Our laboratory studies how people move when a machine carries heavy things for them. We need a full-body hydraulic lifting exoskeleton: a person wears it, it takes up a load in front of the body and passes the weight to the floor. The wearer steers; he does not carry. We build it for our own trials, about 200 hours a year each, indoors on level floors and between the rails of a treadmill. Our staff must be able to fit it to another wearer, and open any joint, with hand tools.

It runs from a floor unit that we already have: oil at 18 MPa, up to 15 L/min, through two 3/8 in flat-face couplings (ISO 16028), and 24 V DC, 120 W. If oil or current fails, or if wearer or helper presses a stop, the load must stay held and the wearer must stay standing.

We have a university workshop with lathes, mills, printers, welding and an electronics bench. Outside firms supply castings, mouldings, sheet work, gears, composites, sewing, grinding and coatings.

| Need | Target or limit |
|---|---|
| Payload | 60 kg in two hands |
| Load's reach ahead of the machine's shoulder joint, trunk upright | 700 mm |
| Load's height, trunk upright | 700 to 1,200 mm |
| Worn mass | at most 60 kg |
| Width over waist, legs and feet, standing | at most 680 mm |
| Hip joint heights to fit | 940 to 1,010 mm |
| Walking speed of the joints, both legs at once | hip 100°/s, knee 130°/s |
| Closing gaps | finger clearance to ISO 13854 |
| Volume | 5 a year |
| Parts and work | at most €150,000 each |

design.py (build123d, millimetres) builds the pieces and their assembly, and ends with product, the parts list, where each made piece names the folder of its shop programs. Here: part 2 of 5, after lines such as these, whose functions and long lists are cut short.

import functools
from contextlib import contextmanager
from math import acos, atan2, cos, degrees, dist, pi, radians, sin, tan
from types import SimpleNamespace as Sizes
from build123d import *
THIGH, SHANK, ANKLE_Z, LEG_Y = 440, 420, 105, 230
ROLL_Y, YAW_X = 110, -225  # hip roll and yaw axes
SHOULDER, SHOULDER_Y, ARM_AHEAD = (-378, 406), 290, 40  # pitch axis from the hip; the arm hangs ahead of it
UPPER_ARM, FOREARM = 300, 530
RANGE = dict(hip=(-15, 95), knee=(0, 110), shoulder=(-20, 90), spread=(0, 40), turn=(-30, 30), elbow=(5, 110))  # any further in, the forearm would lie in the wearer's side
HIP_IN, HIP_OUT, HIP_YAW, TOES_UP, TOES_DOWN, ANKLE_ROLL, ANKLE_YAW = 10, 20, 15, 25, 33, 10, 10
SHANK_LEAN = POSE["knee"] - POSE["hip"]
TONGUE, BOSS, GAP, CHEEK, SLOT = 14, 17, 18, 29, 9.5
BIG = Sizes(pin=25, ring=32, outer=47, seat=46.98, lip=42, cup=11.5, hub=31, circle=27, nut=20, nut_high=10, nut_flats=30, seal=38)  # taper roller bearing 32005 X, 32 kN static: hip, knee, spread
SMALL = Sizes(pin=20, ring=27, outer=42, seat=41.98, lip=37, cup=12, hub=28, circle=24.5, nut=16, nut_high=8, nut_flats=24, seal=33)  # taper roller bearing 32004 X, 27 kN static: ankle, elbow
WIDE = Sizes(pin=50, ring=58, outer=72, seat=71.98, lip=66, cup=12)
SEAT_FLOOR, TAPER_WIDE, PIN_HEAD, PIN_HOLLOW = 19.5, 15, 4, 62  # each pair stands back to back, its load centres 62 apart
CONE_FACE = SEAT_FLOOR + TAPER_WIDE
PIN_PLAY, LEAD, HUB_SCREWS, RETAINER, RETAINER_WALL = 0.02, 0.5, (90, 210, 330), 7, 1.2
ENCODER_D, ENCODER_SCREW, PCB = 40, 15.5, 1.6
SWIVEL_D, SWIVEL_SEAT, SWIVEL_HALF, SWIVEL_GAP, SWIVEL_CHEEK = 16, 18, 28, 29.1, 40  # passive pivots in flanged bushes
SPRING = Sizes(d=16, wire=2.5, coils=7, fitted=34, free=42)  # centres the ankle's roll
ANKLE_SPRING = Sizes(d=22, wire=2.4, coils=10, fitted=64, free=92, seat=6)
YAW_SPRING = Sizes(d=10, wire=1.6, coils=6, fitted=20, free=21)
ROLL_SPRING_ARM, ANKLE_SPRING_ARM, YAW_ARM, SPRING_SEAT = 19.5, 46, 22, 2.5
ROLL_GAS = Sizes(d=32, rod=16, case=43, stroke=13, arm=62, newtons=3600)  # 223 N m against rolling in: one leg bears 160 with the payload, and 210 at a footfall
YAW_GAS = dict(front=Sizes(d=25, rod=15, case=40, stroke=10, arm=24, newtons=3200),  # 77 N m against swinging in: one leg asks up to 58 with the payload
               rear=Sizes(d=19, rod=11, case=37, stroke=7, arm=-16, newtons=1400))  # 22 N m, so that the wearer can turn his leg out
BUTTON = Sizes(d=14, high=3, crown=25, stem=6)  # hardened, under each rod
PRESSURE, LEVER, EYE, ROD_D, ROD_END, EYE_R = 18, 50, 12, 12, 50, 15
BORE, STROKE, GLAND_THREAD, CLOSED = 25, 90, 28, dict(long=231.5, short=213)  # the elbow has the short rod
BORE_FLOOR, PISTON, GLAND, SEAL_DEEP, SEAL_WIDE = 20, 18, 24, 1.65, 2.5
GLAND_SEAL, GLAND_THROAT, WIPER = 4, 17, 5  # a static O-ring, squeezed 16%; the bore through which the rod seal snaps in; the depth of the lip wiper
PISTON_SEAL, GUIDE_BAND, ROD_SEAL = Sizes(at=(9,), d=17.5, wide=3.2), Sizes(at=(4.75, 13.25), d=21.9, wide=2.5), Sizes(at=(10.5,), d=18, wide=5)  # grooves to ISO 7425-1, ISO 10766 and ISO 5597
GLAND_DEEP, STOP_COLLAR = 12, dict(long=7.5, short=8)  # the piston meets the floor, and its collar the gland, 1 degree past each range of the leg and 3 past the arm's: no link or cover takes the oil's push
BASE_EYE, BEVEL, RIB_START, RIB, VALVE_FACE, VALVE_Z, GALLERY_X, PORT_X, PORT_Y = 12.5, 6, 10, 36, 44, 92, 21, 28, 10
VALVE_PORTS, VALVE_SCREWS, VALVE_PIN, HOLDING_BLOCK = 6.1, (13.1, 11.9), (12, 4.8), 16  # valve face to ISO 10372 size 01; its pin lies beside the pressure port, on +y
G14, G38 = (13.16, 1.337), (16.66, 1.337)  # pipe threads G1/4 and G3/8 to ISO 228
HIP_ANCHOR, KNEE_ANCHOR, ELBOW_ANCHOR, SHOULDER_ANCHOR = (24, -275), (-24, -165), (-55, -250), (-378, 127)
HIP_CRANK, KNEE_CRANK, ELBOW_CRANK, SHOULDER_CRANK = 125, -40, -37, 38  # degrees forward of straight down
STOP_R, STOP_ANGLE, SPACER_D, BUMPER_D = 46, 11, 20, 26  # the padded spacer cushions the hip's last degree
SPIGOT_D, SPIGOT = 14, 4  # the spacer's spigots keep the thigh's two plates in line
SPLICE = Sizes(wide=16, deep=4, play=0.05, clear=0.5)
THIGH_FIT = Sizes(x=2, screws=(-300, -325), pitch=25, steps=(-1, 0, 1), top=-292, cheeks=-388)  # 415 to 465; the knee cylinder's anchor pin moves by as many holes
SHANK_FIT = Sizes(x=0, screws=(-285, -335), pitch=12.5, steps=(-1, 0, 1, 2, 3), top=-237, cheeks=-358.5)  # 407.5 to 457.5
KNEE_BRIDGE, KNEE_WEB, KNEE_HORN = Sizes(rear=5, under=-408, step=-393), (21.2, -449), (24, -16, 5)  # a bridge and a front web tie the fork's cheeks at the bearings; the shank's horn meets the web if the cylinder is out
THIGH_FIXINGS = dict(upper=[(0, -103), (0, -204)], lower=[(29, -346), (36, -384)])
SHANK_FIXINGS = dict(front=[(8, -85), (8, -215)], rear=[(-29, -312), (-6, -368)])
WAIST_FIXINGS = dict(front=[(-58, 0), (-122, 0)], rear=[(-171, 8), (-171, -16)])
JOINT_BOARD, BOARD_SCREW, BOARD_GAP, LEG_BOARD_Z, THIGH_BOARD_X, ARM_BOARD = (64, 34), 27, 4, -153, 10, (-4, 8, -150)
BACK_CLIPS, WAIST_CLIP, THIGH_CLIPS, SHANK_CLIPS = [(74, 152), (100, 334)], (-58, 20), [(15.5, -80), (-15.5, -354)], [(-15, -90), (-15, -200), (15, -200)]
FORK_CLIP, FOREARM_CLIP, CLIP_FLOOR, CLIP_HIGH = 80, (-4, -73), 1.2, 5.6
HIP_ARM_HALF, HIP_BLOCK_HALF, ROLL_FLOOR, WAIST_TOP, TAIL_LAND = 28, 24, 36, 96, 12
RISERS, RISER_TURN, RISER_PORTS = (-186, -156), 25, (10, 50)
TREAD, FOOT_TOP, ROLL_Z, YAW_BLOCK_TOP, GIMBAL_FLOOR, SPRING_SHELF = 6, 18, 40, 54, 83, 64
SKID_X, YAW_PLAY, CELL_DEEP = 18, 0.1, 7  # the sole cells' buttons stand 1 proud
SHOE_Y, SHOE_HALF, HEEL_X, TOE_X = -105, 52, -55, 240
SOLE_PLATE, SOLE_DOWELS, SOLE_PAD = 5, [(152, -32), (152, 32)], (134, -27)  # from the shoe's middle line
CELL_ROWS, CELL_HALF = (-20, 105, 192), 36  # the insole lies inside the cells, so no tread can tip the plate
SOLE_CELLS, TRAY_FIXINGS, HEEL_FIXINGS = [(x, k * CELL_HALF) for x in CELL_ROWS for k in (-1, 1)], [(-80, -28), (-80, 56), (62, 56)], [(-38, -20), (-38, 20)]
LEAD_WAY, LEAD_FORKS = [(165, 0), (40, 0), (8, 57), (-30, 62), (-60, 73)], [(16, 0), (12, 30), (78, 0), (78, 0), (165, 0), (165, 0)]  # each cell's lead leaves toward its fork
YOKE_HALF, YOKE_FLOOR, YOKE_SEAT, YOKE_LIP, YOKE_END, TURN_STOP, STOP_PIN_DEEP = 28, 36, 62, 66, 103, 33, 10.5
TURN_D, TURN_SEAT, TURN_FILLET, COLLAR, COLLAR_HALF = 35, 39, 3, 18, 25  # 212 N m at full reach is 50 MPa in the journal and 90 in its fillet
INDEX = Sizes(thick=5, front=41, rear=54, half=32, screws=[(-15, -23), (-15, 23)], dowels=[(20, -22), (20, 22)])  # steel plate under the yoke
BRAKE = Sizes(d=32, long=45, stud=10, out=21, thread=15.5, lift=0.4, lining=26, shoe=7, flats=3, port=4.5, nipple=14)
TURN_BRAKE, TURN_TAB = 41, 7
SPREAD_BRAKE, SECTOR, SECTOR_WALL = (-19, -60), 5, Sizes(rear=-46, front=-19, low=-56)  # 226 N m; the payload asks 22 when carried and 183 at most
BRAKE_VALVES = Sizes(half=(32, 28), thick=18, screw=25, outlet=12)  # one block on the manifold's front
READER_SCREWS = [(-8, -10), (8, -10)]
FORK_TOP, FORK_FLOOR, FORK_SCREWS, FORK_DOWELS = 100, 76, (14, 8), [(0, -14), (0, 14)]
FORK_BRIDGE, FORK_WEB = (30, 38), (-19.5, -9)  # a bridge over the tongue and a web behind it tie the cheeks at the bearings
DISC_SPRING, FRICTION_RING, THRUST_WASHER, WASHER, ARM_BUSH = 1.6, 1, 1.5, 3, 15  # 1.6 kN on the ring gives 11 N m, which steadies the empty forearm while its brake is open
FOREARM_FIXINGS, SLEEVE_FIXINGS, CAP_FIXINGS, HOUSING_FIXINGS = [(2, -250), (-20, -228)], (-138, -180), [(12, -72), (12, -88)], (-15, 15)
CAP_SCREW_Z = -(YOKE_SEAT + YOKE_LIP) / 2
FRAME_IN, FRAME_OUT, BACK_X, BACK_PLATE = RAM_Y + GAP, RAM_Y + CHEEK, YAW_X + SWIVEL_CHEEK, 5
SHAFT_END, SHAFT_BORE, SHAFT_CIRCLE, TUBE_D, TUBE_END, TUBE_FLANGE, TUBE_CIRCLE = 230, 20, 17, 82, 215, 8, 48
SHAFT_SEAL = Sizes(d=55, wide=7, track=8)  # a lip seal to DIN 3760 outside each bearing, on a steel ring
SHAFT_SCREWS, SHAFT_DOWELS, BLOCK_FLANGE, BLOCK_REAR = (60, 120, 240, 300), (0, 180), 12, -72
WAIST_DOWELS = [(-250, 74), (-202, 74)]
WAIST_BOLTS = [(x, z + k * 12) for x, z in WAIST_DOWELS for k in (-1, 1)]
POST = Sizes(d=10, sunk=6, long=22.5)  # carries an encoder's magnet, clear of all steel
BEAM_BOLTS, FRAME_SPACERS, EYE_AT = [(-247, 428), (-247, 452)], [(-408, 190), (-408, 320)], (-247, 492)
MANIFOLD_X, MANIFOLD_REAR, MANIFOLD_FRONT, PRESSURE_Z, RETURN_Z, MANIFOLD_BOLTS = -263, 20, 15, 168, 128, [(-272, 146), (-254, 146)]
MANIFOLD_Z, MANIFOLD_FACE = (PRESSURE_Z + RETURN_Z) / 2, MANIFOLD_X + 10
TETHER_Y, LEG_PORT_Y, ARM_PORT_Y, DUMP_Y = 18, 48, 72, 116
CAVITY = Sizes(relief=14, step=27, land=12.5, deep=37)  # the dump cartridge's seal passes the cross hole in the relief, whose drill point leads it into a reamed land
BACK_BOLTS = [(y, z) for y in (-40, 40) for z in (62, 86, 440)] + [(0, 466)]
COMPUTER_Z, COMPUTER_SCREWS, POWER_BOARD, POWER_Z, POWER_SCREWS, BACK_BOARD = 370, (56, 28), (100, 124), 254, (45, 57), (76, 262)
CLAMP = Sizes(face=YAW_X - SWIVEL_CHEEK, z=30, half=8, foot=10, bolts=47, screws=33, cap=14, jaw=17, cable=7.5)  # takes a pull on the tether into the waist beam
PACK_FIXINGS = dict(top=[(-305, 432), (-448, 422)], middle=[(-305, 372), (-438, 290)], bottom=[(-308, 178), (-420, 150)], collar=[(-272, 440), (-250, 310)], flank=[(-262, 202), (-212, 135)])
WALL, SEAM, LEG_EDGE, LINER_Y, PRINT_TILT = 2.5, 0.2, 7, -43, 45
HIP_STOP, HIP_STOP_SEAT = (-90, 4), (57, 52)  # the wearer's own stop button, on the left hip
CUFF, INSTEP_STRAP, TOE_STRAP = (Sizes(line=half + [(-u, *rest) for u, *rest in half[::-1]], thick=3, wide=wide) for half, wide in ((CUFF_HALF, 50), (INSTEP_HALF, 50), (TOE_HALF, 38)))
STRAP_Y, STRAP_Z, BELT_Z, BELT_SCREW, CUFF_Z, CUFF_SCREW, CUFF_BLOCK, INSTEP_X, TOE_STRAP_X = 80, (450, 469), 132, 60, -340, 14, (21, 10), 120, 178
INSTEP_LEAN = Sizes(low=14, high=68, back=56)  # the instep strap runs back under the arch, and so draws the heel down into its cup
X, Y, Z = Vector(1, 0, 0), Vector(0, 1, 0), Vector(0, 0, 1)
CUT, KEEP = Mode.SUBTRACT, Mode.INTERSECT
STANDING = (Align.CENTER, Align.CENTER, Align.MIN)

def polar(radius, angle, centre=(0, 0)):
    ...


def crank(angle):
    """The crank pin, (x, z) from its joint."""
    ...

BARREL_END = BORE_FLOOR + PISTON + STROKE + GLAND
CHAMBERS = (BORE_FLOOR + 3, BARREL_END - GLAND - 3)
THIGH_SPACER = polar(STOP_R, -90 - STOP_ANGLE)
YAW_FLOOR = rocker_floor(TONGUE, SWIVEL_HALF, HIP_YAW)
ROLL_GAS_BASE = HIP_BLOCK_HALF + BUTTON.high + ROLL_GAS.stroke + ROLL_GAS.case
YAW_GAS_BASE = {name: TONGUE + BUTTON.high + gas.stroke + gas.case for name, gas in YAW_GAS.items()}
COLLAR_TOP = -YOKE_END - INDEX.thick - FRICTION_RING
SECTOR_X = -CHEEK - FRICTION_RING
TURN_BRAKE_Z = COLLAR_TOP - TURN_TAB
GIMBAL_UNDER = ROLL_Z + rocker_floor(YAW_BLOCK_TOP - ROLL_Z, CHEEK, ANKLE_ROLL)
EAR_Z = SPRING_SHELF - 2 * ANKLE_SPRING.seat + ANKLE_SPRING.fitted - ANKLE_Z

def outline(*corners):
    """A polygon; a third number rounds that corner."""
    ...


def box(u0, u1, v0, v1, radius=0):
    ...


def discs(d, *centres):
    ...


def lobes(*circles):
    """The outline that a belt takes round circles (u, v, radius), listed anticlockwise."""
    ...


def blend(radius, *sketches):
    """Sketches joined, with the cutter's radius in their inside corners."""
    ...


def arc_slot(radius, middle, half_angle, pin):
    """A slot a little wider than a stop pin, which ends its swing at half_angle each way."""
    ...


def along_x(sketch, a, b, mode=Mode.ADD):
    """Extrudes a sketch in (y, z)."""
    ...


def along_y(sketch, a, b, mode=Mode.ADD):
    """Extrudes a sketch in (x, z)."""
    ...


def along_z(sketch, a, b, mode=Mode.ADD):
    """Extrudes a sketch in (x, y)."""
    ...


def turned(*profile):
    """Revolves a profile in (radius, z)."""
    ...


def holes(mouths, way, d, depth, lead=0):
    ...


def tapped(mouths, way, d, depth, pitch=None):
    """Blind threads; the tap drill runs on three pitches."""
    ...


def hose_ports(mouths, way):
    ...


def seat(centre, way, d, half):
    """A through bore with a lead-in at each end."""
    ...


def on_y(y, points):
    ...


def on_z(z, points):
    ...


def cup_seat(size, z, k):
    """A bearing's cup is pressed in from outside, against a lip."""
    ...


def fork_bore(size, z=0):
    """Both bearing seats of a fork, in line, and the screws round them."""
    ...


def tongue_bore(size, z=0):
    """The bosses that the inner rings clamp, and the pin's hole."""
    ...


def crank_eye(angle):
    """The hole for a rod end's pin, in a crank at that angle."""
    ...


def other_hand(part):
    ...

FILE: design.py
def retainer(size):
    """A closed cap over the nut, centred on the other cup: it keeps the grease in and the grit out."""
    room, dome, rim, step = size.outer / 2 + 0.05, 0.6 * size.nut_flats + 0.5, size.hub + 1, RETAINER - RETAINER_WALL
    roof = CONE_FACE - CHEEK + size.nut_high + 3
    outside, top = dome + RETAINER_WALL, roof + RETAINER_WALL
    with BuildPart() as p:
        turned((room, 0), (rim, 0), (rim, RETAINER - LEAD), (rim - LEAD, RETAINER), (outside, RETAINER), (outside, top - 1), (outside - 1, top), (0, top), (0, roof), (dome, roof), (dome, step), (room, step))
        holes(on_z(0, [polar(size.circle, a) for a in HUB_SCREWS]), Z, 3.4, RETAINER)
    return p.part


def make_retainer_64():
    return retainer(BIG)


def make_retainer_58():
    return retainer(SMALL)


def clevis_pin(d, half, groove, groove_wide, bore=0):
    """A headed pin with a groove for a clip to DIN 6799."""
    r, clip = d / 2 - PIN_PLAY, -half - 0.2
    end = clip - groove_wide - 2
    with BuildPart() as p:
        turned((bore / 2, end), (r - LEAD, end), (r, end + LEAD), (r, end + 2), (groove / 2, end + 2), (groove / 2, clip), (r, clip), (r, half),
               (d / 2 + 1.5, half), (d / 2 + 1.5, half + 2), (d / 2 + 1, half + 2.5), (bore / 2, half + 2.5))
    return p.part


def make_crank_pin():
    return clevis_pin(EYE, TONGUE, 9, 1.15)


def make_anchor_pin():
    return clevis_pin(EYE, CHEEK, 9, 1.15)


def make_swivel_pin():
    return clevis_pin(SWIVEL_D, SWIVEL_CHEEK, 12, 1.35, SWIVEL_D / 2)


def tube(outer, inner, length):
    with BuildPart() as p:
        turned((inner / 2, 0), (outer / 2, 0), (outer / 2, length), (inner / 2, length))
    return p.part


def coil(spring):
    return tube(spring.d, spring.d - 2 * spring.wire, spring.fitted)


def make_centring_spring():
    return coil(SPRING)


def make_ankle_spring():
    return coil(ANKLE_SPRING)


def make_yaw_spring():
    return coil(YAW_SPRING)


def make_spacer():
    with BuildPart() as p:
        Cylinder(SPACER_D / 2, 2 * GAP)
        chamfer(p.edges().filter_by(GeomType.CIRCLE), LEAD)
        Hole(4)
    return p.part


def make_thigh_spacer():
    with BuildPart() as p:
        Cylinder(SPIGOT_D / 2 - 0.01, 2 * (GAP + SPIGOT))
        chamfer(p.edges().filter_by(GeomType.CIRCLE), LEAD)
        add(make_spacer())
        Hole(4)
    return p.part


def make_cuff_block():
    """Takes the cuff's pull through the liner into the thigh plate."""
    with BuildPart() as p:
        along_y(box(-CUFF_BLOCK[0], CUFF_BLOCK[0], -CUFF_BLOCK[1], CUFF_BLOCK[1], 6), LINER_Y - LEG_EDGE, -CHEEK)
        holes([(k * CUFF_SCREW, -CHEEK, 0) for k in (-1, 1)], -Y, 5.5, 30)
    return p.part


def make_eye_sleeve():
    """Centres the elbow's rod end in the fork."""
    return tube(17, 12.2, 9.7)


# ---- cylinders
def make_barrel():
    """Barrel, base eye and valve manifold in one. Supply (on +y) and return run through it from end to end; gallery A feeds the piston side and B the rod side."""
    end, mouth = BARREL_END, BARREL_END - GLAND_DEEP - 4.5
    pad = [(RIB, VALVE_Z - 21, 4.1), (VALVE_FACE, VALVE_Z - 21), (VALVE_FACE, VALVE_Z + 21), (RIB, VALVE_Z + 21, 4.1)]
    with BuildPart() as p:
        along_y(discs(2 * BASE_EYE) + outline((-BASE_EYE, 0), (BASE_EYE, 0), (BASE_EYE, RIB_START, 4.1), (RIB, RIB_START, 2), *pad, (RIB, end, 2), (-BOSS, end), (-BOSS, BORE_FLOOR - 4)), -BOSS, BOSS)
        for k in (-1, 1):
            along_z(outline((-BOSS, k * (BOSS - BEVEL)), (BEVEL - BOSS, k * BOSS), (-BOSS, k * BOSS)), -EYE_R, end, CUT)
        seat((0, 0, 0), Y, 14, BOSS)
        tapped([(0, 0, end)], -Z, GLAND_THREAD, GLAND_DEEP, 1.5)
        holes([(0, 0, mouth)], -Z, BORE, mouth - BORE_FLOOR, LEAD)
        for z, way in ((RIB_START, Z), (end, -Z)):
            ports = [(PORT_X, k * PORT_Y, z) for k in (-1, 1)]
            hose_ports(ports, way)
            holes(ports, way, 6.5, (end - RIB_START) / 2)
            tapped([(GALLERY_X, 0, z)], way, 8, 7, 1)
            holes([(GALLERY_X, 0, z)], way, 6, abs(VALVE_Z - z) - VALVE_PORTS + 2)
        chambers = [(RIB, 0, z) for z in CHAMBERS]
        tapped(chambers, -X, 5, 6)
        holes(chambers, -X, 3, RIB - BORE / 2 + 1)
        holes([(VALVE_FACE, 0, VALVE_Z + k * VALVE_PORTS) for k in (-1, 1)], -X, 3.5, VALVE_FACE - GALLERY_X)
        holes([(VALVE_FACE, k * VALVE_PORTS, VALVE_Z) for k in (-1, 1)], -X, 3.5, VALVE_FACE - PORT_X + 3)
        holes([(VALVE_FACE, VALVE_PIN[0], VALVE_Z + VALVE_PIN[1])], -X, 2.5, 3)
        tapped([(VALVE_FACE, j * VALVE_SCREWS[0], VALVE_Z + k * VALVE_SCREWS[1]) for j in (-1, 1) for k in (-1, 1)], -X, 4, 9)
    return p.part


def seal_groove(radius, z, depth):
    """Four corners of a profile that rises along z."""
    return [(radius, z - SEAL_WIDE / 2), (radius + depth, z - SEAL_WIDE / 2), (radius + depth, z + SEAL_WIDE / 2), (radius, z + SEAL_WIDE / 2)]


def ring_groove(radius, ring, z):
    """The same for a ring with a groove of its own size."""
    return [(radius, z - ring.wide / 2), (ring.d / 2, z - ring.wide / 2), (ring.d / 2, z + ring.wide / 2), (radius, z + ring.wide / 2)]


def make_gland():
    r, t, top = BORE / 2 - 0.03, GLAND_THREAD / 2, GLAND + 5
    inside = [*ring_groove(GLAND_THROAT / 2, ROD_SEAL, *ROD_SEAL.at)[:2], *ring_groove(ROD_D / 2, ROD_SEAL, *ROD_SEAL.at)[2:], (ROD_D / 2, top - WIPER), (ROD_SEAL.d / 2, top - WIPER), (ROD_SEAL.d / 2, top)]
    with BuildPart() as p:
        turned((GLAND_THROAT / 2, 0), (r - LEAD, 0), (r, LEAD), *seal_groove(r, GLAND_SEAL, -SEAL_DEEP), (r, 13), (t - 1.2, 13), (t, 14.2), (t, GLAND - 3), (t - 1.2, GLAND - 3), (t - 1.2, GLAND),
               (t + 2, GLAND), (t + 2, top), *inside[::-1])
        for k in (-1, 1):
            along_z(box(k * (t - 1), k * 20, -20, 20), GLAND + 1, top, CUT)  # spanner flats
    return p.part


def rod_length(kind):
    return CLOSED[kind] - BORE_FLOOR - PISTON - ROD_END + 18


def piston_rod(kind):
    """Piston, stop collar and rod in one, from the piston's back. It runs on two guide bands, and its relieved ends let the oil behind it. M12 into the rod end."""
    r, land, boss, collar, end = ROD_D / 2 - PIN_PLAY, BORE / 2 - 0.15, BORE / 2 - 2, PISTON + STOP_COLLAR[kind], PISTON + rod_length(kind)
    grooves = sorted(((z, ring) for ring in (PISTON_SEAL, GUIDE_BAND) for z in ring.at), key=lambda groove: groove[0])
    with BuildPart() as p:
        turned((0, 0), (boss, 0), (boss, 2), (land, 2), *[corner for z, ring in grooves for corner in ring_groove(land, ring, z)], (land, PISTON - 2), (boss, PISTON - 2), (boss, collar),
               (r, collar), (r, end - 1.3), (r - 1.3, end), (0, end))
    return p.part


def make_piston_rod_long():
    return piston_rod("long")


def make_piston_rod_short():
    return piston_rod("short")


# ---- legs, hidden under the covers
def row(fit, *points, sense=-1):
    """Where those points of the lower piece come to lie on the upper, at every setting; the other way round with sense 1."""
    return sorted({(x, z + sense * k * fit.pitch) for x, z in points for k in fit.steps})


def splice_screws(fit):
    return [(fit.x, z) for z in fit.screws]


def splice_tip(fit):
    """Where the upper piece ends."""
    return fit.cheeks - min(fit.steps) * fit.pitch + SPLICE.clear


def splice_rib(fit):
    return outline((fit.x - SPLICE.wide / 2, fit.cheeks), (fit.x + SPLICE.wide / 2, fit.cheeks), (fit.x + SPLICE.wide / 2, fit.top, 7.5), (fit.x - SPLICE.wide / 2, fit.top, 7.5))


def splice_groove(fit):
    half = (SPLICE.wide + SPLICE.play) / 2
    tip = splice_tip(fit)
    side = [(half + 3, tip), (half, tip + 3), (half, fit.top + tip - fit.cheeks, 4.5)]  # its mouth leads the rib in
    return outline(*[(fit.x + x, *rest) for x, *rest in side], *[(fit.x - x, *rest) for x, *rest in side[::-1]])


@functools.cache
def make_thigh_plate():
    """This and its mirror image, on a spacer and the knee fork's stem, are a thigh; both cylinders lie between them."""
    anchors = row(THIGH_FIT, KNEE_ANCHOR)
    with BuildPart() as p:
        along_y(blend(12, discs(2 * BIG.hub), box(-21, 21, splice_tip(THIGH_FIT), 0, 3), discs(34, HIP_ANCHOR), lobes((*anchors[0], 14), (*anchors[-1], 14))), GAP, CHEEK)
        cup_seat(BIG, 0, 1)
        holes(on_y(GAP, [polar(BIG.circle, a) for a in HUB_SCREWS]), Y, 3, CHEEK - GAP)
        for top, bottom in ((-60, -91), (-134, -172), (-216, -258)):
            along_y(box(-10, 10, bottom, top, 9), GAP, CHEEK, CUT)
        for x, z in (HIP_ANCHOR, *anchors):
            seat((x, (GAP + CHEEK) / 2, z), Y, EYE, (CHEEK - GAP) / 2)
        holes(on_y(GAP, [THIGH_SPACER]), Y, 8.4, CHEEK - GAP)
        holes(on_y(GAP, [THIGH_SPACER]), Y, SPIGOT_D, SPIGOT + 1, LEAD)
        along_y(splice_groove(THIGH_FIT), GAP, GAP + SPLICE.deep, CUT)
        holes(on_y(CHEEK, row(THIGH_FIT, *splice_screws(THIGH_FIT))), -Y, 8.4, CHEEK - GAP, 4.8)
        holes([(k * CUFF_SCREW, GAP, CUFF_Z + up) for k in (-1, 1) for up in (0, THIGH_FIT.pitch)], Y, 5, CHEEK - GAP)
        holes(on_y(GAP, THIGH_FIXINGS["upper"]), Y, 4.5, CHEEK - GAP)
        holes([(THIGH_BOARD_X, GAP, LEG_BOARD_Z + k * BOARD_SCREW) for k in (-1, 1)] + on_y(GAP, THIGH_CLIPS), Y, 3, CHEEK - GAP)
    return p.part


def make_mirrored_thigh_plate():
    return other_hand(make_thigh_plate())


def make_knee_fork():
    """Both bearing seats in one piece. Its stem passes between the cylinders, and an ear in front carries the lower cover."""
    fit, bridge, (high, low) = THIGH_FIT, KNEE_BRIDGE, THIGH_FIXINGS["lower"]
    rear, front, rib = fit.x - SPLICE.wide / 2, fit.x + SPLICE.wide / 2, GAP + SPLICE.deep
    with BuildPart() as p:
        along_y(blend(12, discs(2 * BIG.hub, (0, -THIGH)), box(-24, 28, -THIGH, fit.cheeks, 3)), -CHEEK, CHEEK)
        along_y(blend(4.2, splice_rib(fit), box(-21, 21, fit.cheeks - 1, fit.cheeks)), -rib, rib)
        for reach, floor, radius in ((rear, 0, 0), (bridge.rear, bridge.step, 4.2), (KNEE_WEB[0], bridge.under, 8.5), (40, KNEE_WEB[1], 4.2)):
            along_x(box(-GAP, GAP, -THIGH - 50, floor, radius), -40, reach, CUT)
        along_y(outline((front, bridge.step), (low[0] + 8, bridge.step, 7), (high[0] + 7, high[1] + 6, 7), (front, fit.screws[1] + 6)), -TONGUE, TONGUE)
        for k in (-1, 1):
            cup_seat(BIG, -THIGH, k)
            tapped(on_y(k * CHEEK, [polar(BIG.circle, -a, (0, -THIGH)) for a in HUB_SCREWS]), Y * -k, 3, CHEEK - GAP)
            tapped(on_y(k * rib, splice_screws(fit)), Y * -k, 8, 15)
        holes(on_y(-TONGUE, [high, low]), Y, 4.5, 2 * TONGUE)
    return p.part


def shank_beam():
    return outline((-14, 0), (-22, -80, 50), (-20, -200), (-20, SHANK_FIT.cheeks), (-13, -SHANK), (13, -SHANK), (20, SHANK_FIT.cheeks), (20, -200), (22, -80, 50), (14, 0))


def make_shank_link():
    """A tongue at the knee, and below it the grooved half of the splice. The horn is the stop against straightening too far."""
    fit = SHANK_FIT
    with BuildPart() as p:
        along_y(blend(4.2, lobes((0, 0, 20), (*crank(KNEE_CRANK), EYE_R), (-4, -70, 14)), lobes((0, -26, 15.5), KNEE_HORN), shank_beam() & box(-40, 40, splice_tip(fit), 0)), -TONGUE, TONGUE)
        tongue_bore(BIG)
        crank_eye(KNEE_CRANK)
        along_x(box(-SLOT, SLOT, -80, 40, 8.5), -60, -19, CUT)
        along_x(box(-SLOT, SLOT, -60, -16, 8.5), -30, -15, CUT)
        for k in (-1, 1):
            for top, bottom in ((-96, -120), (-132, -174)):
                along_y(box(-12, 12, bottom, top, 9), *sorted((k * 2, k * TONGUE)), CUT)
        along_y(box(-40, 40, fit.cheeks, fit.top + splice_tip(fit) - fit.cheeks), -TONGUE, 0, CUT)
        along_y(splice_groove(fit), 0, SPLICE.deep + SPLICE.clear, CUT)
        holes(on_y(TONGUE, splice_screws(fit)), -Y, 8.4, TONGUE, 4.8)
        holes(on_y(-TONGUE, SHANK_FIXINGS["front"]), Y, 4.5, 2 * TONGUE)
        holes([(0, -TONGUE, LEG_BOARD_Z + k * BOARD_SCREW) for k in (-1, 1)] + on_y(-TONGUE, SHANK_CLIPS), Y, 3, 2 * TONGUE)
    return p.part


def make_ankle_link():
    """The ribbed half of the splice, and a tongue at the ankle, whose ears bear on its springs. It carries the rear cover."""
    fit, post = SHANK_FIT, SHANK_FIXINGS["rear"][0]
    ankle = Pos(0, 0, -SHANK) * Rot(0, -SHANK_LEAN, 0)
    ears = Pos(0, -SHANK) * Rot(0, 0, SHANK_LEAN) * outline((-59, EAR_Z, 2), (59, EAR_Z, 2), (59, EAR_Z + 8, 3), (0, EAR_Z + 18), (-59, EAR_Z + 8, 3))
    front, rear = ((ANKLE_Z - GIMBAL_FLOOR - 6 - 21 * sin(radians(a))) / cos(radians(a)) for a in (TOES_UP, TOES_DOWN))  # two lobes meet the gimbal's floor, one at each end of the pitch
    rocker = Pos(0, -SHANK) * Rot(0, 0, SHANK_LEAN) * lobes((0, 0, 18), (21, -front, 6), (21, EAR_Z, 6), (-21, EAR_Z, 6), (-21, -rear, 6))
    with BuildPart() as p:
        along_y(blend(8.5, shank_beam() & box(-40, 40, -SHANK, fit.top), lobes((*post, 7), (0, post[1], 7)), rocker, ears), -TONGUE, TONGUE)
        along_y(box(-60, 60, fit.cheeks, 0) - discs(14, post), 0, TONGUE, CUT)
        along_y(blend(4.2, splice_rib(fit), box(-16, 16, fit.cheeks - 1, fit.cheeks)), 0, SPLICE.deep)
        tongue_bore(SMALL, -SHANK)
        for k in (-1, 1):
            with Locations(ankle * Pos(k * ANKLE_SPRING_ARM, 0, EAR_Z)):
                Cylinder(ANKLE_SPRING.d / 2 + 0.25, ANKLE_SPRING.seat, align=STANDING, mode=CUT)
        holes(on_y(-TONGUE, row(fit, *splice_screws(fit), sense=1)), Y, 8, 2 * TONGUE)
        holes(on_y(-TONGUE, SHANK_FIXINGS["rear"]), Y, 4.5, 2 * TONGUE)
    return p.part


def make_hip_arm():
    """From the yaw pivot behind the wearer to the hip; its underside is the hip's stop."""
    with BuildPart() as p:
        along_y(blend(9, lobes((0, 0, 20), (*crank(HIP_CRANK), EYE_R)), outline((YAW_X - 36, -HIP_ARM_HALF, 4), (-2, -HIP_ARM_HALF, 8), (12, -8), (12, HIP_ARM_HALF - 14), (-20, HIP_ARM_HALF, 20), (YAW_X - 36, HIP_ARM_HALF, 4))), -TONGUE, TONGUE)
        tongue_bore(BIG)
        crank_eye(HIP_CRANK)
        along_z(box(17, 80, -SLOT, SLOT, 8.5), -40, 60, CUT)
        seat((YAW_X, 0, 0), Z, SWIVEL_SEAT, HIP_ARM_HALF)
        for k in (-1, 1):
            for x0, x1, top in ((-112, -68, 20), (-161, -132, 8)):
                along_y(box(x0, x1, -20, top, 9), *sorted((k * 2, k * TONGUE)), CUT)
            holes([(YAW_X + gas.arm, k * TONGUE, 0) for gas in YAW_GAS.values()], Y * -k, BUTTON.stem, 7)
        holes(on_y(-TONGUE, WAIST_FIXINGS["front"] + WAIST_FIXINGS["rear"]), Y, 4.5, 2 * TONGUE)
        holes(on_y(-TONGUE, [WAIST_CLIP]), Y, 3, 2 * TONGUE)
        holes(on_y(-TONGUE, [HIP_STOP]), Y, 12, 2 * TONGUE)  # the stop button's lead
        tapped([(x, 0, HIP_ARM_HALF) for x in RISERS], -Z, 6, 9)
    return p.part


@functools.cache
def make_hip_block():
    """About the roll axis. In single support the tail bears the body on a gas spring; its sloping end lands flat on the stop. The fork takes the hip arm, and an ear the front yaw spring."""
    reach = LEG_Y - ROLL_Y
    tail = (ROLL_FLOOR - HIP_BLOCK_HALF * cos(radians(HIP_IN))) / sin(radians(HIP_IN))
    floor, gas, ear = reach - YAW_FLOOR, YAW_GAS["front"], YAW_GAS["front"].d / 2 + 3
    with BuildPart() as p:
        along_x(outline((-tail, HIP_BLOCK_HALF), polar(TAIL_LAND, 180 + HIP_IN, (-tail, HIP_BLOCK_HALF)), (-tail - TAIL_LAND, 10, 4), (-14, -20, 20), (62, -20, 12), (84, -SWIVEL_CHEEK, 8), (reach + 20, -SWIVEL_CHEEK), (reach + 20, SWIVEL_CHEEK), (84, SWIVEL_CHEEK, 8), (66, HIP_BLOCK_HALF, 12)), -SWIVEL_HALF, SWIVEL_HALF)
        along_x(box(floor, 200, -SWIVEL_GAP, SWIVEL_GAP), -SWIVEL_HALF, SWIVEL_HALF, CUT)
        for k in (-1, 1):
            along_x(box(floor - 4.5, 200, k * SWIVEL_GAP, k * (SWIVEL_GAP - 9), 4.2), -SWIVEL_HALF, SWIVEL_HALF, CUT)  # corner reliefs
        along_z(outline((-SWIVEL_HALF, -100), (SWIVEL_HALF, -100), (SWIVEL_HALF, reach + 20, 20), (-SWIVEL_HALF, reach + 20, 20)), -50, 50, KEEP)
        along_x(box(reach - YAW_GAS_BASE["front"] - 7, reach - YAW_GAS_BASE["front"] + gas.case - 10, -ear, ear, 3), SWIVEL_HALF, gas.arm + ear)
        along_x(box(18, 46, -11, 15, 9) + lobes((-27, 4, 10.5), (-44, 8.5, 8.2)), -SWIVEL_HALF, SWIVEL_HALF, CUT)
        seat((0, 0, 0), X, SWIVEL_SEAT, SWIVEL_HALF)
        seat((0, reach, 0), Z, SWIVEL_D, SWIVEL_CHEEK)
        holes([(0, -ROLL_GAS.arm, HIP_BLOCK_HALF)], -Z, BUTTON.stem, 7)
        for name, gas in YAW_GAS.items():
            holes([(gas.arm, floor, 0)], -Y, gas.d + 0.25, YAW_GAS_BASE[name] - YAW_FLOOR)
    return p.part


def make_mirrored_hip_block():
    return other_hand(make_hip_block())

def make_ankle_gimbal():
    """About the ankle axis: a fork for the shank above, and one across it for the yaw block below."""
    roll, under, floor, shelf = (z - ANKLE_Z for z in (ROLL_Z, GIMBAL_UNDER, GIMBAL_FLOOR, SPRING_SHELF))
    half = [(SWIVEL_GAP, under), (SWIVEL_GAP, roll - 14), (SWIVEL_CHEEK, roll - 14), (SWIVEL_CHEEK, shelf - 9), (59, shelf - 9), (59, shelf), (SMALL.hub, shelf, 5), (SMALL.hub, 0)]
    with BuildPart() as p:
        along_y(outline(*half, *[(-x, *rest) for x, *rest in half[::-1]]), -CHEEK, CHEEK)
        along_y(discs(2 * SMALL.hub), -CHEEK, CHEEK)
        along_y(box(-40, 40, floor, 40), -GAP, GAP, CUT)
        for k in (-1, 1):
            for j in (-1, 1):
                along_z(box(k * 20, k * 80, j * TONGUE, j * 50), roll - 20, under, CUT)
                along_z(box(k * 33, k * 80, j * TONGUE, j * 50, 9), under, floor, CUT)
        along_x(box(-40, 40, roll - 20, roll) - discs(2 * TONGUE, (0, roll)), -50, 50, CUT)
        fork_bore(SMALL)
        seat((0, 0, roll), X, SWIVEL_D, SWIVEL_CHEEK)
        holes([(k * ANKLE_SPRING_ARM, 0, shelf) for k in (-1, 1)], -Z, ANKLE_SPRING.d + 0.5, ANKLE_SPRING.seat)
        holes([(0, k * ROLL_SPRING_ARM, under) for k in (-1, 1)], Z, SPRING.d + 0.5, SPRING_SEAT)
    return p.part


def make_yaw_block():
    """Heights from the floor. It turns on the foot plate by its spigot; a spring in a window centres it, and a dowel stops it. Two skids take the tilt when the heel lifts."""
    under = FOOT_TOP + 1
    with BuildPart() as p:
        along_z(box(-SWIVEL_HALF, SWIVEL_HALF, -32, 32, 10), FOOT_TOP + YAW_PLAY, YAW_BLOCK_TOP)
        along_z(box(-SKID_X, SKID_X, -40, 40), FOOT_TOP, under, CUT)
        along_z(discs(SWIVEL_D - 0.06), TREAD - YAW_PLAY, under)
        seat((0, 0, ROLL_Z), X, SWIVEL_SEAT, SWIVEL_HALF)
        along_y(box(-SPRING.d / 2 - 2, SPRING.d / 2 + 2, GIMBAL_UNDER + 2 * SPRING_SEAT - SPRING.fitted, YAW_BLOCK_TOP), -40, 40, CUT)  # the roll springs stand free between their seats, and lean as it rolls
        holes([(0, k * ROLL_SPRING_ARM, GIMBAL_UNDER + SPRING_SEAT) for k in (-1, 1)], -Z, SPRING.d + 0.5, SPRING.fitted)
        along_z(Pos(0, YAW_ARM) * box(-YAW_SPRING.fitted / 2, YAW_SPRING.fitted / 2, -7.5, 7.5, 2.2), under, under + YAW_SPRING.d / 2 - 0.3, CUT)
        holes([(0, -YAW_ARM, under)], Z, 6, 7)
        tapped([(0, 0, TREAD - YAW_PLAY)], Z, 6, 14)
    return p.part


def sole_outline(toe):
    heel = [(HEEL_X, SHOE_Y + SHOE_HALF), (HEEL_X, SHOE_Y - SHOE_HALF, 36)]
    return [*heel, (toe, SHOE_Y - SHOE_HALF, toe - 200), (toe, SHOE_Y + SHOE_HALF, toe - 200)]


def foot_outline(toe):
    """The sole and the outrigger under the ankle."""
    edge = SHOE_Y + SHOE_HALF
    return outline((HEEL_X, edge + 7, 10), *sole_outline(toe)[1:], (80, edge, 10), (80, 76, 14), (-98, 76, 14), (-98, edge + 7, 14))


@functools.cache
def make_foot_plate_left():
    """It ends short of the toe, which bends with the tread."""
    arch, edge = INSTEP_X - INSTEP_LEAN.back, SHOE_Y + SHOE_HALF
    with BuildPart() as p:
        along_z(foot_outline(208), TREAD, FOOT_TOP)
        for x0, x1 in ((-3, 34), (122, 146)):
            along_z(box(x0, x1, SHOE_Y - 44, SHOE_Y + 44, 8.5), TREAD + 3, FOOT_TOP, CUT)
        along_z(box(arch - INSTEP_STRAP.wide / 2 - 4, 100, edge, edge + 7, 3.2), TREAD, FOOT_TOP, CUT)  # the instep strap comes up through this notch
        for pocket in ((-90, -38, -14, 46), (38, 72, -20, 46), (-68, 50, 50, 68)):  # under the heel tray
            along_z(box(*pocket, 8.5), TREAD + 3, FOOT_TOP, CUT)
        for x, sizes in ((arch, INSTEP_STRAP), (TOE_STRAP_X, TOE_STRAP)):  # the straps pass under the plate
            along_z(box(x - sizes.wide / 2 - 0.5, x + sizes.wide / 2 + 0.5, SHOE_Y - SHOE_HALF, edge), TREAD, TREAD + sizes.thick, CUT)
        holes([(x, SHOE_Y + y, FOOT_TOP) for x, y in SOLE_CELLS], -Z, 26, CELL_DEEP)
        holes([(x, SHOE_Y + y, FOOT_TOP) for x, y in SOLE_DOWELS], -Z, 6, 9.5)
        for ends in (*zip(SOLE_CELLS, LEAD_FORKS), *zip(LEAD_WAY, LEAD_WAY[1:])):  # ways for the cells' leads
            along_z(lobes(*[(x, SHOE_Y + y, 4.5) for x, y in ends]), FOOT_TOP - 6, FOOT_TOP, CUT)
        seat((0, 0, (TREAD + FOOT_TOP) / 2), Z, SWIVEL_SEAT, (FOOT_TOP - TREAD) / 2)
        along_z(Pos(0, YAW_ARM) * box(-YAW_SPRING.fitted / 2, YAW_SPRING.fitted / 2, -7.5, 7.5, 2.2), FOOT_TOP - YAW_SPRING.d / 2 + 0.3, FOOT_TOP, CUT)
        along_z(arc_slot(YAW_ARM, -90, ANKLE_YAW, 6), FOOT_TOP - 7, FOOT_TOP, CUT)
        holes(on_z(TREAD, TRAY_FIXINGS + [(x, SHOE_Y + y) for x, y in HEEL_FIXINGS]), Z, 4, FOOT_TOP - TREAD)
    return p.part


def make_foot_plate_right():
    return other_hand(make_foot_plate_left())


def make_tread():
    with BuildPart() as p:
        along_z(foot_outline(TOE_X), 0, TREAD)
        holes([(0, 0, 0)], Z, 36, TREAD)
    return p.part


def cell_outline(margin):
    return box(CELL_ROWS[0] - margin, CELL_ROWS[-1] + margin, -CELL_HALF - margin, CELL_HALF + margin, 5)


def make_sole_plate():
    """It floats on the six cells, so that all the wearer's weight crosses them; two loose dowels guide it."""
    with BuildPart() as p:
        along_z(cell_outline(5), 0, SOLE_PLATE)
        holes(on_z(0, SOLE_DOWELS), Z, 6.4, SOLE_PLATE)
    return p.part


def make_sole_pad():
    """Soft foam that keeps the sole plate on, and takes none of its load."""
    return block(20, 28, FOOT_TOP + 1 - TREAD - 3, 5)


def make_insole():
    with BuildPart() as p:
        along_z(cell_outline(0), 0, 2)
    return p.part


# ---- back frame
def make_waist_beam():
    """A channel that takes both hip blocks; its roof is their stop, and two towers hold their gas springs."""
    roof, (inner, outer) = ROLL_FLOOR + 7, (ROLL_Y - ROLL_GAS.arm + k * (ROLL_GAS.d / 2 + 4) for k in (-1, 1))
    with BuildPart() as p:
        along_x(outline((-FRAME_IN, WAIST_TOP), (-FRAME_IN, -22, 22), (-ROLL_Y + 14, -22, 22), (-50, 22, 20), (50, 22, 20), (ROLL_Y - 14, -22, 22), (FRAME_IN, -22, 22), (FRAME_IN, WAIST_TOP)), YAW_X - SWIVEL_CHEEK, BACK_X)
        along_x(box(-200, 200, -50, ROLL_FLOOR), YAW_X - SWIVEL_GAP, YAW_X + SWIVEL_GAP, CUT)
        for y0, y1 in ((-116, -outer), (-inner, inner), (outer, 116)):
            along_z(box(YAW_X - 36.5, YAW_X + 34, y0, y1, 9), roof, WAIST_TOP, CUT)
        along_z(box(YAW_X - 36.5, YAW_X - 19.5, -100, 100), roof, WAIST_TOP, CUT)
        for k in (-1, 1):
            seat((YAW_X, k * ROLL_Y, 0), X, SWIVEL_D, SWIVEL_CHEEK)
            tower = [(YAW_X, k * (ROLL_Y - ROLL_GAS.arm), ROLL_FLOOR)]
            holes(tower, Z, ROLL_GAS.d + 0.5, ROLL_GAS_BASE - ROLL_FLOOR)
            holes(tower, Z, 6.6, WAIST_TOP - ROLL_FLOOR)
            tapped(on_y(k * FRAME_IN, WAIST_BOLTS), Y * -k, 8, 16)
            holes(on_y(k * FRAME_IN, WAIST_DOWELS), Y * -k, 8, 13)
            holes([(CLAMP.face, k * CLAMP.bolts, CLAMP.z)], X, 6, SWIVEL_CHEEK - SWIVEL_GAP)
        tapped([(BACK_X, y, z) for y, z in BACK_BOLTS if z < WAIST_TOP], -X, 6, 13)
    return p.part


def make_side_plate():
    """Carries the shoulder's bearing tube and the foot of its cylinder."""
    body = outline((-190, 52, 8), (-190, 150, 20), (-232, 215, 30), (-232, 464, 10), (-378, 464, 20), (-460, 436, 14), (-452, 280, 30), (-432, 136, 14), (-385, 108, 20), (-285, 106, 14), (-264, 52, 8))
    with BuildPart() as p:
        along_y(body, FRAME_IN, FRAME_OUT)
        for window in ([(-352, 128), (-294, 126), (-294, 162), (-322, 166), (-322, 192), (-280, 194), (-276, 216), (-252, 218), (-252, 242), (-422, 242), (-418, 208), (-390, 206), (-390, 165)],
                       [(-425, 260), (-252, 260), (-252, 294), (-285, 352), (-350, 345), (-390, 300), (-425, 300)], [(-288, 378), (-250, 345), (-250, 412), (-288, 420)],
                       [(-236, 64), (-216, 64), (-216, 112), (-222, 130), (-216, 160), (-240, 196), (-240, 130), (-250, 112), (-236, 98)]):
            along_y(outline(*[(*c, 8.5) for c in window]), FRAME_IN, FRAME_OUT, CUT)
        middle, half = (FRAME_IN + FRAME_OUT) / 2, (FRAME_OUT - FRAME_IN) / 2
        seat(on_y(middle, [SHOULDER])[0], Y, TUBE_D, half)
        seat(on_y(middle, [SHOULDER_ANCHOR])[0], Y, EYE, half)
        for points, d in ((WAIST_BOLTS + BEAM_BOLTS + FRAME_SPACERS, 8.4), (WAIST_DOWELS, 8), (MANIFOLD_BOLTS, 6.6), ([(MANIFOLD_X, PRESSURE_Z)], 22), ([polar(TUBE_CIRCLE, a, SHOULDER) for a in range(30, 360, 60)], 6), (sum(PACK_FIXINGS.values(), []), 4)):
            holes(on_y(FRAME_IN, points), Y, d, 2 * half)
    return p.part


def make_inner_plate():
    """The other cheek of the shoulder cylinder's foot; it carries the shoulder's encoder."""
    half = (CHEEK - GAP) / 2
    with BuildPart() as p:
        along_y(lobes((*SHOULDER_ANCHOR, 17), (*SHOULDER, 25), (*FRAME_SPACERS[1], 13), (*FRAME_SPACERS[0], 13)), -half, half)
        along_y(box(-396, -368, 160, 366, 12), -half, half, CUT)
        seat(on_y(0, [SHOULDER_ANCHOR])[0], Y, EYE, half)
        holes(on_y(-half, FRAME_SPACERS), Y, 8.4, 2 * half)
        along_y(Pos(*SHOULDER) * (discs(24) + box(-6, 6, -30, 0, 5)), -half, half, CUT)  # for the magnet's post, and the encoder's plug and lead
        holes([(SHOULDER[0] + k * ENCODER_SCREW, -half, SHOULDER[1]) for k in (-1, 1)], Y, 2.5, 2 * half)
    return p.part


def make_shoulder_beam():
    x, top = EYE_AT
    with BuildPart() as p:
        along_x(outline((-FRAME_IN, 416), (FRAME_IN, 416), (FRAME_IN, 464), (45, 464, 12), (20, top, 4), (-20, top, 4), (-45, 464, 12), (-FRAME_IN, 464)), x - 15, x + 15)
        along_x(discs(20, *[b for b in BACK_BOLTS if b[1] > WAIST_TOP]), x, BACK_X)
        for k in (-1, 1):
            along_x(box(k * 52, k * 114, 424, 456, 9), x - 15, x + 15, CUT)
            tapped(on_y(k * FRAME_IN, BEAM_BOLTS), Y * -k, 8, 16)
        along_x(box(-28, 28, 424, 455, 9), x - 15, x + 15, CUT)
        tapped([(x, 0, top)], -Z, 12, 23)  # lifting eye M12, DIN 580
        tapped([(BACK_X, y, z) for y, z in BACK_BOLTS if z > WAIST_TOP], -X, 6, 13)
    return p.part


def corners(half, centre):
    return [(centre[0] + j * half[0], centre[1] + k * half[1]) for j in (-1, 1) for k in (-1, 1)]


STRAP_BOLTS = {"shoulder": [(k * STRAP_Y, z) for k in (-1, 1) for z in STRAP_Z], "belt": [(k * BELT_SCREW, BELT_Z) for k in (-1, 1)]}
BACK_BOARD_SCREWS = [(j * BACK_BOARD[0], BACK_BOARD[1] + k * BOARD_SCREW) for j in (-1, 1) for k in (-1, 1)] + corners(POWER_SCREWS, (0, POWER_Z)) + corners(COMPUTER_SCREWS, (0, COMPUTER_Z))


def make_back_plate():
    """The harness hangs on its front, the electronics on its back."""
    with BuildPart() as p:
        along_x(outline((-90, -36, 15), (90, -36, 15), (90, 40, 30), (112, 110, 30), (112, 478, 20), (-112, 478, 20), (-112, 110, 30), (-90, 40, 30)), BACK_X, BACK_X + BACK_PLATE)
        for points, d in ((BACK_BOLTS, 6.6), (sum(STRAP_BOLTS.values(), []), 5), (BACK_BOARD_SCREWS + [(k * y, z) for y, z in BACK_CLIPS for k in (-1, 1)], 3)):
            holes([(BACK_X, y, z) for y, z in points], X, d, BACK_PLATE)
        for k in (-1, 1):
            for y0, y1, z0, z1 in ((8, 76, -22, 36), (66, 92, 352, 416), (5, 36, 226, 322)):  # windows behind the pads
                along_x(box(k * y0, k * y1, z0, z1, 8), BACK_X, BACK_X + BACK_PLATE, CUT)
    return p.part


def make_manifold():
    """Also the frame's middle cross member: a pressure gallery above a return gallery, and a dump valve between them at each end."""
    rear, bottom = MANIFOLD_X - MANIFOLD_REAR, RETURN_Z - 15
    with BuildPart() as p:
        along_x(box(-FRAME_IN, FRAME_IN, bottom, PRESSURE_Z + 15), rear, MANIFOLD_X + MANIFOLD_FRONT)
        along_x(box(-94, 94, bottom, PRESSURE_Z + 15), MANIFOLD_FACE, MANIFOLD_X + MANIFOLD_FRONT, CUT)
        holes([(MANIFOLD_X, -FRAME_IN, z) for z in (PRESSURE_Z, RETURN_Z)], Y, 10.2, 2 * FRAME_IN)
        for k, z in ((-1, PRESSURE_Z), (1, RETURN_Z)):
            tapped([(rear, k * TETHER_Y, z)], X, G38[0], 13, G38[1])  # ISO 1179-1, for a stud of 12
            holes([(rear, k * TETHER_Y, z)], X, 9, MANIFOLD_REAR)
            along_x(box(k * 36, k * 106, RETURN_Z + 11, PRESSURE_Z - 11, 8.5), rear, MANIFOLD_X + MANIFOLD_FRONT, CUT)
            holes([(MANIFOLD_FACE, 0, z)], -X, 3, MANIFOLD_FACE - MANIFOLD_X)
            tapped([(MANIFOLD_FACE, k * BRAKE_VALVES.screw, MANIFOLD_Z)], -X, 6, 14)
            ports = [(rear, j * y, z) for j in (-1, 1) for y in (LEG_PORT_Y, ARM_PORT_Y)]
            hose_ports(ports, X)
            holes(ports, X, 5.5, MANIFOLD_REAR)
            tapped([(MANIFOLD_X, k * FRAME_IN, RETURN_Z)], Y * -k, G14[0], 10, G14[1])
            tapped([(MANIFOLD_X, k * FRAME_IN, PRESSURE_Z)], Y * -k, 16, 11, 1.5)
            for d, deep in ((CAVITY.relief, CAVITY.step), (CAVITY.land, CAVITY.deep)):
                holes([(MANIFOLD_X, k * FRAME_IN, PRESSURE_Z)], Y * -k, d, deep)
                with Locations(Plane((MANIFOLD_X, k * (FRAME_IN - deep), PRESSURE_Z), z_dir=Y * -k)):
                    Cone(d / 2, 0, 0.3 * d, align=STANDING, mode=CUT)
            tapped([(MANIFOLD_X, k * DUMP_Y, bottom)], Z, 8, 7, 1)
            holes([(MANIFOLD_X, k * DUMP_Y, bottom)], Z, 6, PRESSURE_Z - bottom)
            tapped(on_y(k * FRAME_IN, MANIFOLD_BOLTS), Y * -k, 6, 11)
    return p.part


PIPE = Sizes(d=16, wall=2.5, radius=32, legs=(25, 128, 40), turns=(90, -62))  # E355: it yields at 110 N m, 600 N on a coupling, which is more than the wearer can stand against
PIPE_X = MANIFOLD_X - MANIFOLD_REAR - 14 - PIPE.legs[0] - PIPE.radius


def pipe_path():
    """From the manifold rearward, down, and out under the waist."""
    with BuildLine() as path:
        at, way = Vector(0, 0, 0), -X
        for leg, turn in zip(PIPE.legs, (*PIPE.turns, 0)):
            at = Line(at, at + way * leg) @ 1
            if turn:
                after = way.rotate(Axis.Y, -turn)
                at, way = TangentArc(at, at + (way + after) * PIPE.radius * tan(radians(abs(turn) / 2)), tangent=way) @ 1, after
    return path.line, at, way


def make_tether_pipe():
    path = pipe_path()[0]
    with BuildPart() as p:
        with BuildSketch(Plane.YZ):
            Circle(PIPE.d / 2)
            Circle(PIPE.d / 2 - PIPE.wall, mode=CUT)
        sweep(path=path)
    return p.part


def clamp_seats():
    return discs(PIPE.d, *[(PIPE_X, k * TETHER_Y) for k in (-1, 1)]) + discs(CLAMP.cable, (PIPE_X, 0))


def make_tether_bracket():
    half = [(CLAMP.face, CLAMP.bolts + 9), (CLAMP.face - CLAMP.foot, CLAMP.bolts + 9, 2), (CLAMP.face - CLAMP.foot, 12, 9), (PIPE_X + CLAMP.jaw, 12, 9), (PIPE_X + CLAMP.jaw, CLAMP.screws + 7, 2), (PIPE_X, CLAMP.screws + 7)]
    with BuildPart() as p:
        along_z(outline(*half, *[(x, -y, *r) for x, y, *r in half[::-1]]) - clamp_seats(), CLAMP.z - CLAMP.half, CLAMP.z + CLAMP.half)
        holes([(CLAMP.face, k * CLAMP.bolts, CLAMP.z) for k in (-1, 1)], -X, 6.6, CLAMP.foot)
        holes([(PIPE_X, k * CLAMP.screws, CLAMP.z) for k in (-1, 1)], X, 6, CLAMP.jaw)
    return p.part


def make_tether_cap():
    """It stands 0.6 off the bracket, so that its screws squeeze both pipes and the cable."""
    with BuildPart() as p:
        along_z(box(PIPE_X - CLAMP.cap, PIPE_X - 0.6, -CLAMP.screws - 7, CLAMP.screws + 7, 1.5) - clamp_seats(), CLAMP.z - CLAMP.half, CLAMP.z + CLAMP.half)
        holes([(PIPE_X, k * CLAMP.screws, CLAMP.z) for k in (-1, 1)], -X, 6.6, CLAMP.cap)
    return p.part


# ---- arms
def shaft_pattern(angles, centre=(0, 0)):
    return [polar(SHAFT_CIRCLE, a, centre) for a in angles]


def make_bearing_tube():
    """Along z from the side plate's inner face; each end takes a bearing's cup, against a shoulder, and a lip seal"""
    r, s, lip, long, plate = TUBE_D / 2, WIDE.seat / 2, WIDE.lip / 2, TUBE_END - FRAME_IN, FRAME_OUT - FRAME_IN
    deep = SHAFT_SEAL.track + TAPER_WIDE
    with BuildPart() as p:
        turned((s + LEAD, 0), (r - PIN_PLAY - LEAD, 0), (r - PIN_PLAY, LEAD), (r - PIN_PLAY, plate), (TUBE_CIRCLE + 6, plate), (TUBE_CIRCLE + 6, plate + TUBE_FLANGE), (r, plate + TUBE_FLANGE), (r, long - LEAD), (r - LEAD, long),
               (s + LEAD, long), (s, long - LEAD), (s, long - deep), (lip, long - deep), (lip, deep), (s, deep), (s, LEAD))
        holes(on_z(plate, [polar(TUBE_CIRCLE, a) for a in range(30, 360, 60)]), Z, 6.6, TUBE_FLANGE)
    return p.part


def make_preload_ring_50():
    """The lip seal's track. The inner one is faced at assembly, so that the crank's screws set the pair's preload"""
    r, bore, high = SHAFT_SEAL.d / 2, WIDE.pin / 2 + 0.02, SHAFT_SEAL.track
    with BuildPart() as p:
        turned((bore, 0), (r, 0), (r, high - LEAD), (r - LEAD, high), (bore, high))
    return p.part


def make_shoulder_shaft():
    """Along z from the side plate's inner face; two dowels and four screws at each end carry the torque"""
    r, long, collar = (WIDE.pin - PIN_PLAY) / 2, SHAFT_END - FRAME_IN, TUBE_END - FRAME_IN
    with BuildPart() as p:
        turned((SHAFT_BORE / 2, 0), (r - LEAD, 0), (r, LEAD), (r, collar), (27.5, collar), (27.5, long - LEAD), (27, long), (SHAFT_BORE / 2, long))
        for z, way in ((0, Z), (long, -Z)):
            tapped(on_z(z, shaft_pattern(SHAFT_SCREWS)), way, 8, 16)
            holes(on_z(z, shaft_pattern(SHAFT_DOWELS)), way, 8, 12)
    return p.part


@functools.cache
def make_shoulder_crank_left():
    with BuildPart() as p:
        along_y(lobes((0, 0, 27.5), (*crank(SHOULDER_CRANK), EYE_R)), -TONGUE, TONGUE)
        along_y(discs(55), 0, GAP)
        crank_eye(SHOULDER_CRANK)
        along_z(box(-40, 70, -SLOT, SLOT), -70, -23.5, CUT)
        along_z(box(14, 70, -SLOT, SLOT, 8.5), -30, -21.5, CUT)
        holes(on_y(-TONGUE, shaft_pattern(SHAFT_SCREWS)), Y, 8.4, TONGUE + GAP)
        holes(on_y(-TONGUE, shaft_pattern(SHAFT_SCREWS)), Y, 14, 9)
        holes(on_y(-TONGUE, shaft_pattern(SHAFT_DOWELS)), Y, 8, TONGUE + GAP)
        holes([(0, -TONGUE, 0)], Y, POST.d, POST.sunk)
    return p.part


def make_shoulder_crank_right():
    return other_hand(make_shoulder_crank_left())


def make_magnet_post():
    r = POST.d / 2 - 0.04
    with BuildPart() as p:
        turned((0, 0), (r - LEAD, 0), (r, LEAD), (r, POST.long), (0, POST.long))
        holes([(0, 0, POST.long)], -Z, 6.1, 3)
    return p.part


def turn_track(wide, middle=180):
    return arc_slot(TURN_BRAKE, middle, RANGE["turn"][1] + 1, wide)


@functools.cache
def make_shoulder_block():
    """About the spread axis: a flange for the shaft, a tongue whose flanks stop the yoke's floor at each end of the spread, and the brake's slotted sector"""
    face, outward, half, wall = SHAFT_END - SHOULDER_Y, radians(RANGE["spread"][1]), 27.5, SECTOR_WALL
    flank = [(YOKE_FLOOR * sin(outward) + k * cos(outward), k * sin(outward) - YOKE_FLOOR * cos(outward)) for k in (12, 25)]
    with BuildPart() as p:
        along_x(outline((face, -YOKE_FLOOR), (-18, -YOKE_FLOOR), *flank, *[(y, -z) for y, z in flank[::-1]], (-4, half, 30), (face, half)), -TONGUE, TONGUE)
        along_y(outline((BLOCK_REAR, -YOKE_FLOOR, 14), (0, -YOKE_FLOOR), (0, half), (BLOCK_REAR, half, 6)), face, face + BLOCK_FLANGE)
        along_x(box(face, face + BLOCK_FLANGE, wall.low, -YOKE_FLOOR), wall.rear, wall.front)
        along_x(outline((face, -YOKE_FLOOR), (face, wall.low), (-18, -76, 50), (38, -76, 20), (38, -44, 11), (-18, -YOKE_FLOOR)), SECTOR_X - SECTOR, SECTOR_X)
        along_x(arc_slot(dist(SPREAD_BRAKE, (0, 0)), degrees(atan2(*SPREAD_BRAKE[::-1]) + outward / 2), degrees(outward / 2) + 1, BRAKE.stud), SECTOR_X - SECTOR, SECTOR_X, CUT)
        along_x(discs(BIG.ring - 1), -BOSS, BOSS)
        seat((0, 0, 0), X, BIG.pin, BOSS)
        holes(on_y(face, shaft_pattern(SHAFT_SCREWS, (-ARM_AHEAD, 0))), Y, 8.4, BLOCK_FLANGE)
        holes(on_y(face, shaft_pattern(SHAFT_DOWELS, (-ARM_AHEAD, 0))), Y, 8, BLOCK_FLANGE)
        tapped([(BLOCK_REAR, face + BLOCK_FLANGE / 2, z) for z in HOUSING_FIXINGS], X, 4, 10)
    return p.part


def make_mirrored_shoulder_block():
    return other_hand(make_shoulder_block())


def make_shoulder_yoke():
    """A fork for the spread axis over a bore for the upper arm's turn; here the spread axis lies along y"""
    with BuildPart() as p:
        along_y(blend(12, discs(2 * BIG.hub), box(-YOKE_HALF, YOKE_HALF, -YOKE_END, 0)), -CHEEK, CHEEK)
        along_y(box(-40, 40, -YOKE_FLOOR, 40), -GAP, GAP, CUT)
        fork_bore(BIG)
        holes([(0, 0, -YOKE_FLOOR)], -Z, 35.5, YOKE_SEAT - YOKE_FLOOR)
        holes([(0, 0, -YOKE_SEAT)], -Z, 18, YOKE_LIP - YOKE_SEAT)
        holes([(0, 0, -YOKE_END)], Z, TURN_SEAT, YOKE_END - YOKE_LIP, LEAD)
        tapped([(y, x, -YOKE_END) for x, y in INDEX.screws], Z, 5, 13)
        holes([(y, x, -YOKE_END) for x, y in INDEX.dowels], Z, 6, 10)
        for k in (-1, 1):
            tapped([(k * YOKE_HALF, y, z) for y, z in CAP_FIXINGS], X * -k, 4, 7)
        tapped([(0, CHEEK, CAP_SCREW_Z)], -Y, 4, 7)
        tapped([(k * SPREAD_BRAKE[0], -CHEEK, SPREAD_BRAKE[1]) for k in (-1, 1)], Y, BRAKE.stud, BRAKE.thread + 0.5, 1)  # the inboard one takes the brake's stud
        along_z(turn_track(BRAKE.lining + 1, -90), -YOKE_END, FRICTION_RING + BRAKE.shoe + 2 - YOKE_END, CUT)  # the shoe of the turn's brake passes here
    return p.part


def make_index_plate():
    """A slot for the brake's stud, one for the stop pin, and a round front edge for the encoder's scale"""
    front, rear = ((radius ** 2 - INDEX.half ** 2) ** 0.5 for radius in (INDEX.front, INDEX.rear))
    with BuildPart() as p:
        with BuildSketch():
            with BuildLine():
                nose = ThreePointArc((front, -INDEX.half), (INDEX.front, 0), (front, INDEX.half))
                tail = ThreePointArc((-rear, INDEX.half), (-INDEX.rear, 0), (-rear, -INDEX.half))
                Line(nose @ 1, tail @ 0)
                Line(tail @ 1, nose @ 0)
            make_face()
        extrude(amount=INDEX.thick)
        holes([(0, 0, 0)], Z, TURN_D + 2 * TURN_FILLET, INDEX.thick)
        along_z(arc_slot(TURN_STOP, 0, RANGE["turn"][1], 8), 0, INDEX.thick, CUT)
        along_z(turn_track(BRAKE.stud), 0, INDEX.thick, CUT)
        holes(on_z(0, INDEX.dowels), Z, 6, INDEX.thick)
        holes(on_z(0, INDEX.screws), Z, 5.5, INDEX.thick, 3.1)
    return p.part


def make_upper_arm_shaft():
    """It turns in the yoke's two bushes. Its collar carries the brake, the stop pin and the encoder's reader; two dowels drive the elbow fork"""
    r, collar, top, end, rim = TURN_D / 2 - 0.03, COLLAR_TOP, -YOKE_LIP - 1, FORK_TOP - UPPER_ARM, INDEX.rear
    under = collar - COLLAR
    with BuildPart() as p:
        turned((0, end), (21.5, end), (22, end + LEAD), (22, under), (INDEX.front + 6, under), (INDEX.front + 6, TURN_BRAKE_Z), (rim, TURN_BRAKE_Z), (rim, collar), (r, collar, TURN_FILLET), (r, top - LEAD), (r - LEAD, top), (8, top), (8, top + 31.8), (6.8, top + 33), (0, top + 33))
        holes([(0, 0, end)], Z, 16, 70)
        along_z(box(INDEX.front, 60, -60, 60), under, collar, CUT)
        holes([(TURN_STOP, 0, collar)], -Z, 8, STOP_PIN_DEEP)
        along_z(box(-60, BRAKE.d / 2 + 1 - TURN_BRAKE, -60, 60), under, TURN_BRAKE_Z, CUT)
        holes([(-TURN_BRAKE, 0, TURN_BRAKE_Z)], Z, BRAKE.stud + 0.1, TURN_TAB)
        tapped([(INDEX.front, y, collar + z) for y, z in READER_SCREWS], -X, 3, 7)
        holes(on_z(end, FORK_DOWELS), Z, 6, 11)
        tapped(on_z(end, corners(FORK_SCREWS, (0, 0))), Z, 6, 14)
        for k in (-1, 1):
            along_z(box(-60, 60, k * COLLAR_HALF, k * 60), under, collar, CUT)
            along_z(box(-20, 20, k * 20, k * 30), end, under, CUT)
            tapped([(0, k * 20, z) for z in SLEEVE_FIXINGS], Y * -k, 4, 7)
    return p.part


def make_friction_ring():
    """A lining on the collar, against the index plate"""
    return tube(2 * COLLAR_HALF, TURN_D + 2 * TURN_FILLET + 1, FRICTION_RING)


def make_brake_lining():
    return tube(BRAKE.lining, BRAKE.stud + 0.4, FRICTION_RING)


def make_brake_shoe():
    """The nut on the stud of the turn's brake, run down with the oil on and backed off by its lift"""
    r = BRAKE.lining / 2
    with BuildPart() as p:
        turned((BRAKE.stud / 2, 0), (r, 0), (r, BRAKE.shoe - LEAD), (r - LEAD, BRAKE.shoe), (BRAKE.stud / 2, BRAKE.shoe))
        for k in (-1, 1):
            along_z(box(-20, 20, k * 11, k * 20), BRAKE.shoe - BRAKE.flats, BRAKE.shoe, CUT)  # spanner flats
    return p.part


def make_elbow_fork():
    """About the elbow; the lugs behind it take the rod end."""
    with BuildPart() as p:
        along_y(blend(12, lobes((0, 0, SMALL.hub), (*crank(ELBOW_CRANK), EYE_R)), box(-24, 24, 0, FORK_TOP, 4)), -CHEEK, CHEEK)
        along_x(box(-GAP, GAP, FORK_BRIDGE[1], FORK_FLOOR, 4.2), -70, 70, CUT)
        along_x(box(-GAP, GAP, -70, FORK_BRIDGE[0], 8.5), FORK_WEB[0], 70, CUT)
        along_x(box(-GAP, GAP, -70, FORK_WEB[1], 8.5), -70, 70, CUT)
        along_y(box(-12, 12, FORK_BRIDGE[1] + 6, FORK_FLOOR - 8, 8.5), -CHEEK, CHEEK, CUT)
        holes(on_z(FORK_BRIDGE[1], corners(FORK_SCREWS, (0, 0))), -Z, 10.5, 12)  # the screws and their key pass the bridge
        fork_bore(SMALL)
        seat(on_y(0, [crank(ELBOW_CRANK)])[0], Y, EYE, CHEEK)
        holes(on_z(FORK_FLOOR, corners(FORK_SCREWS, (0, 0))), Z, 6.6, FORK_TOP - FORK_FLOOR)
        holes(on_z(FORK_TOP, FORK_DOWELS), -Z, 6, 11)
        for k in (-1, 1):
            tapped([(0, k * CHEEK, FORK_CLIP)], Y * -k, 3, 6)
    return p.part
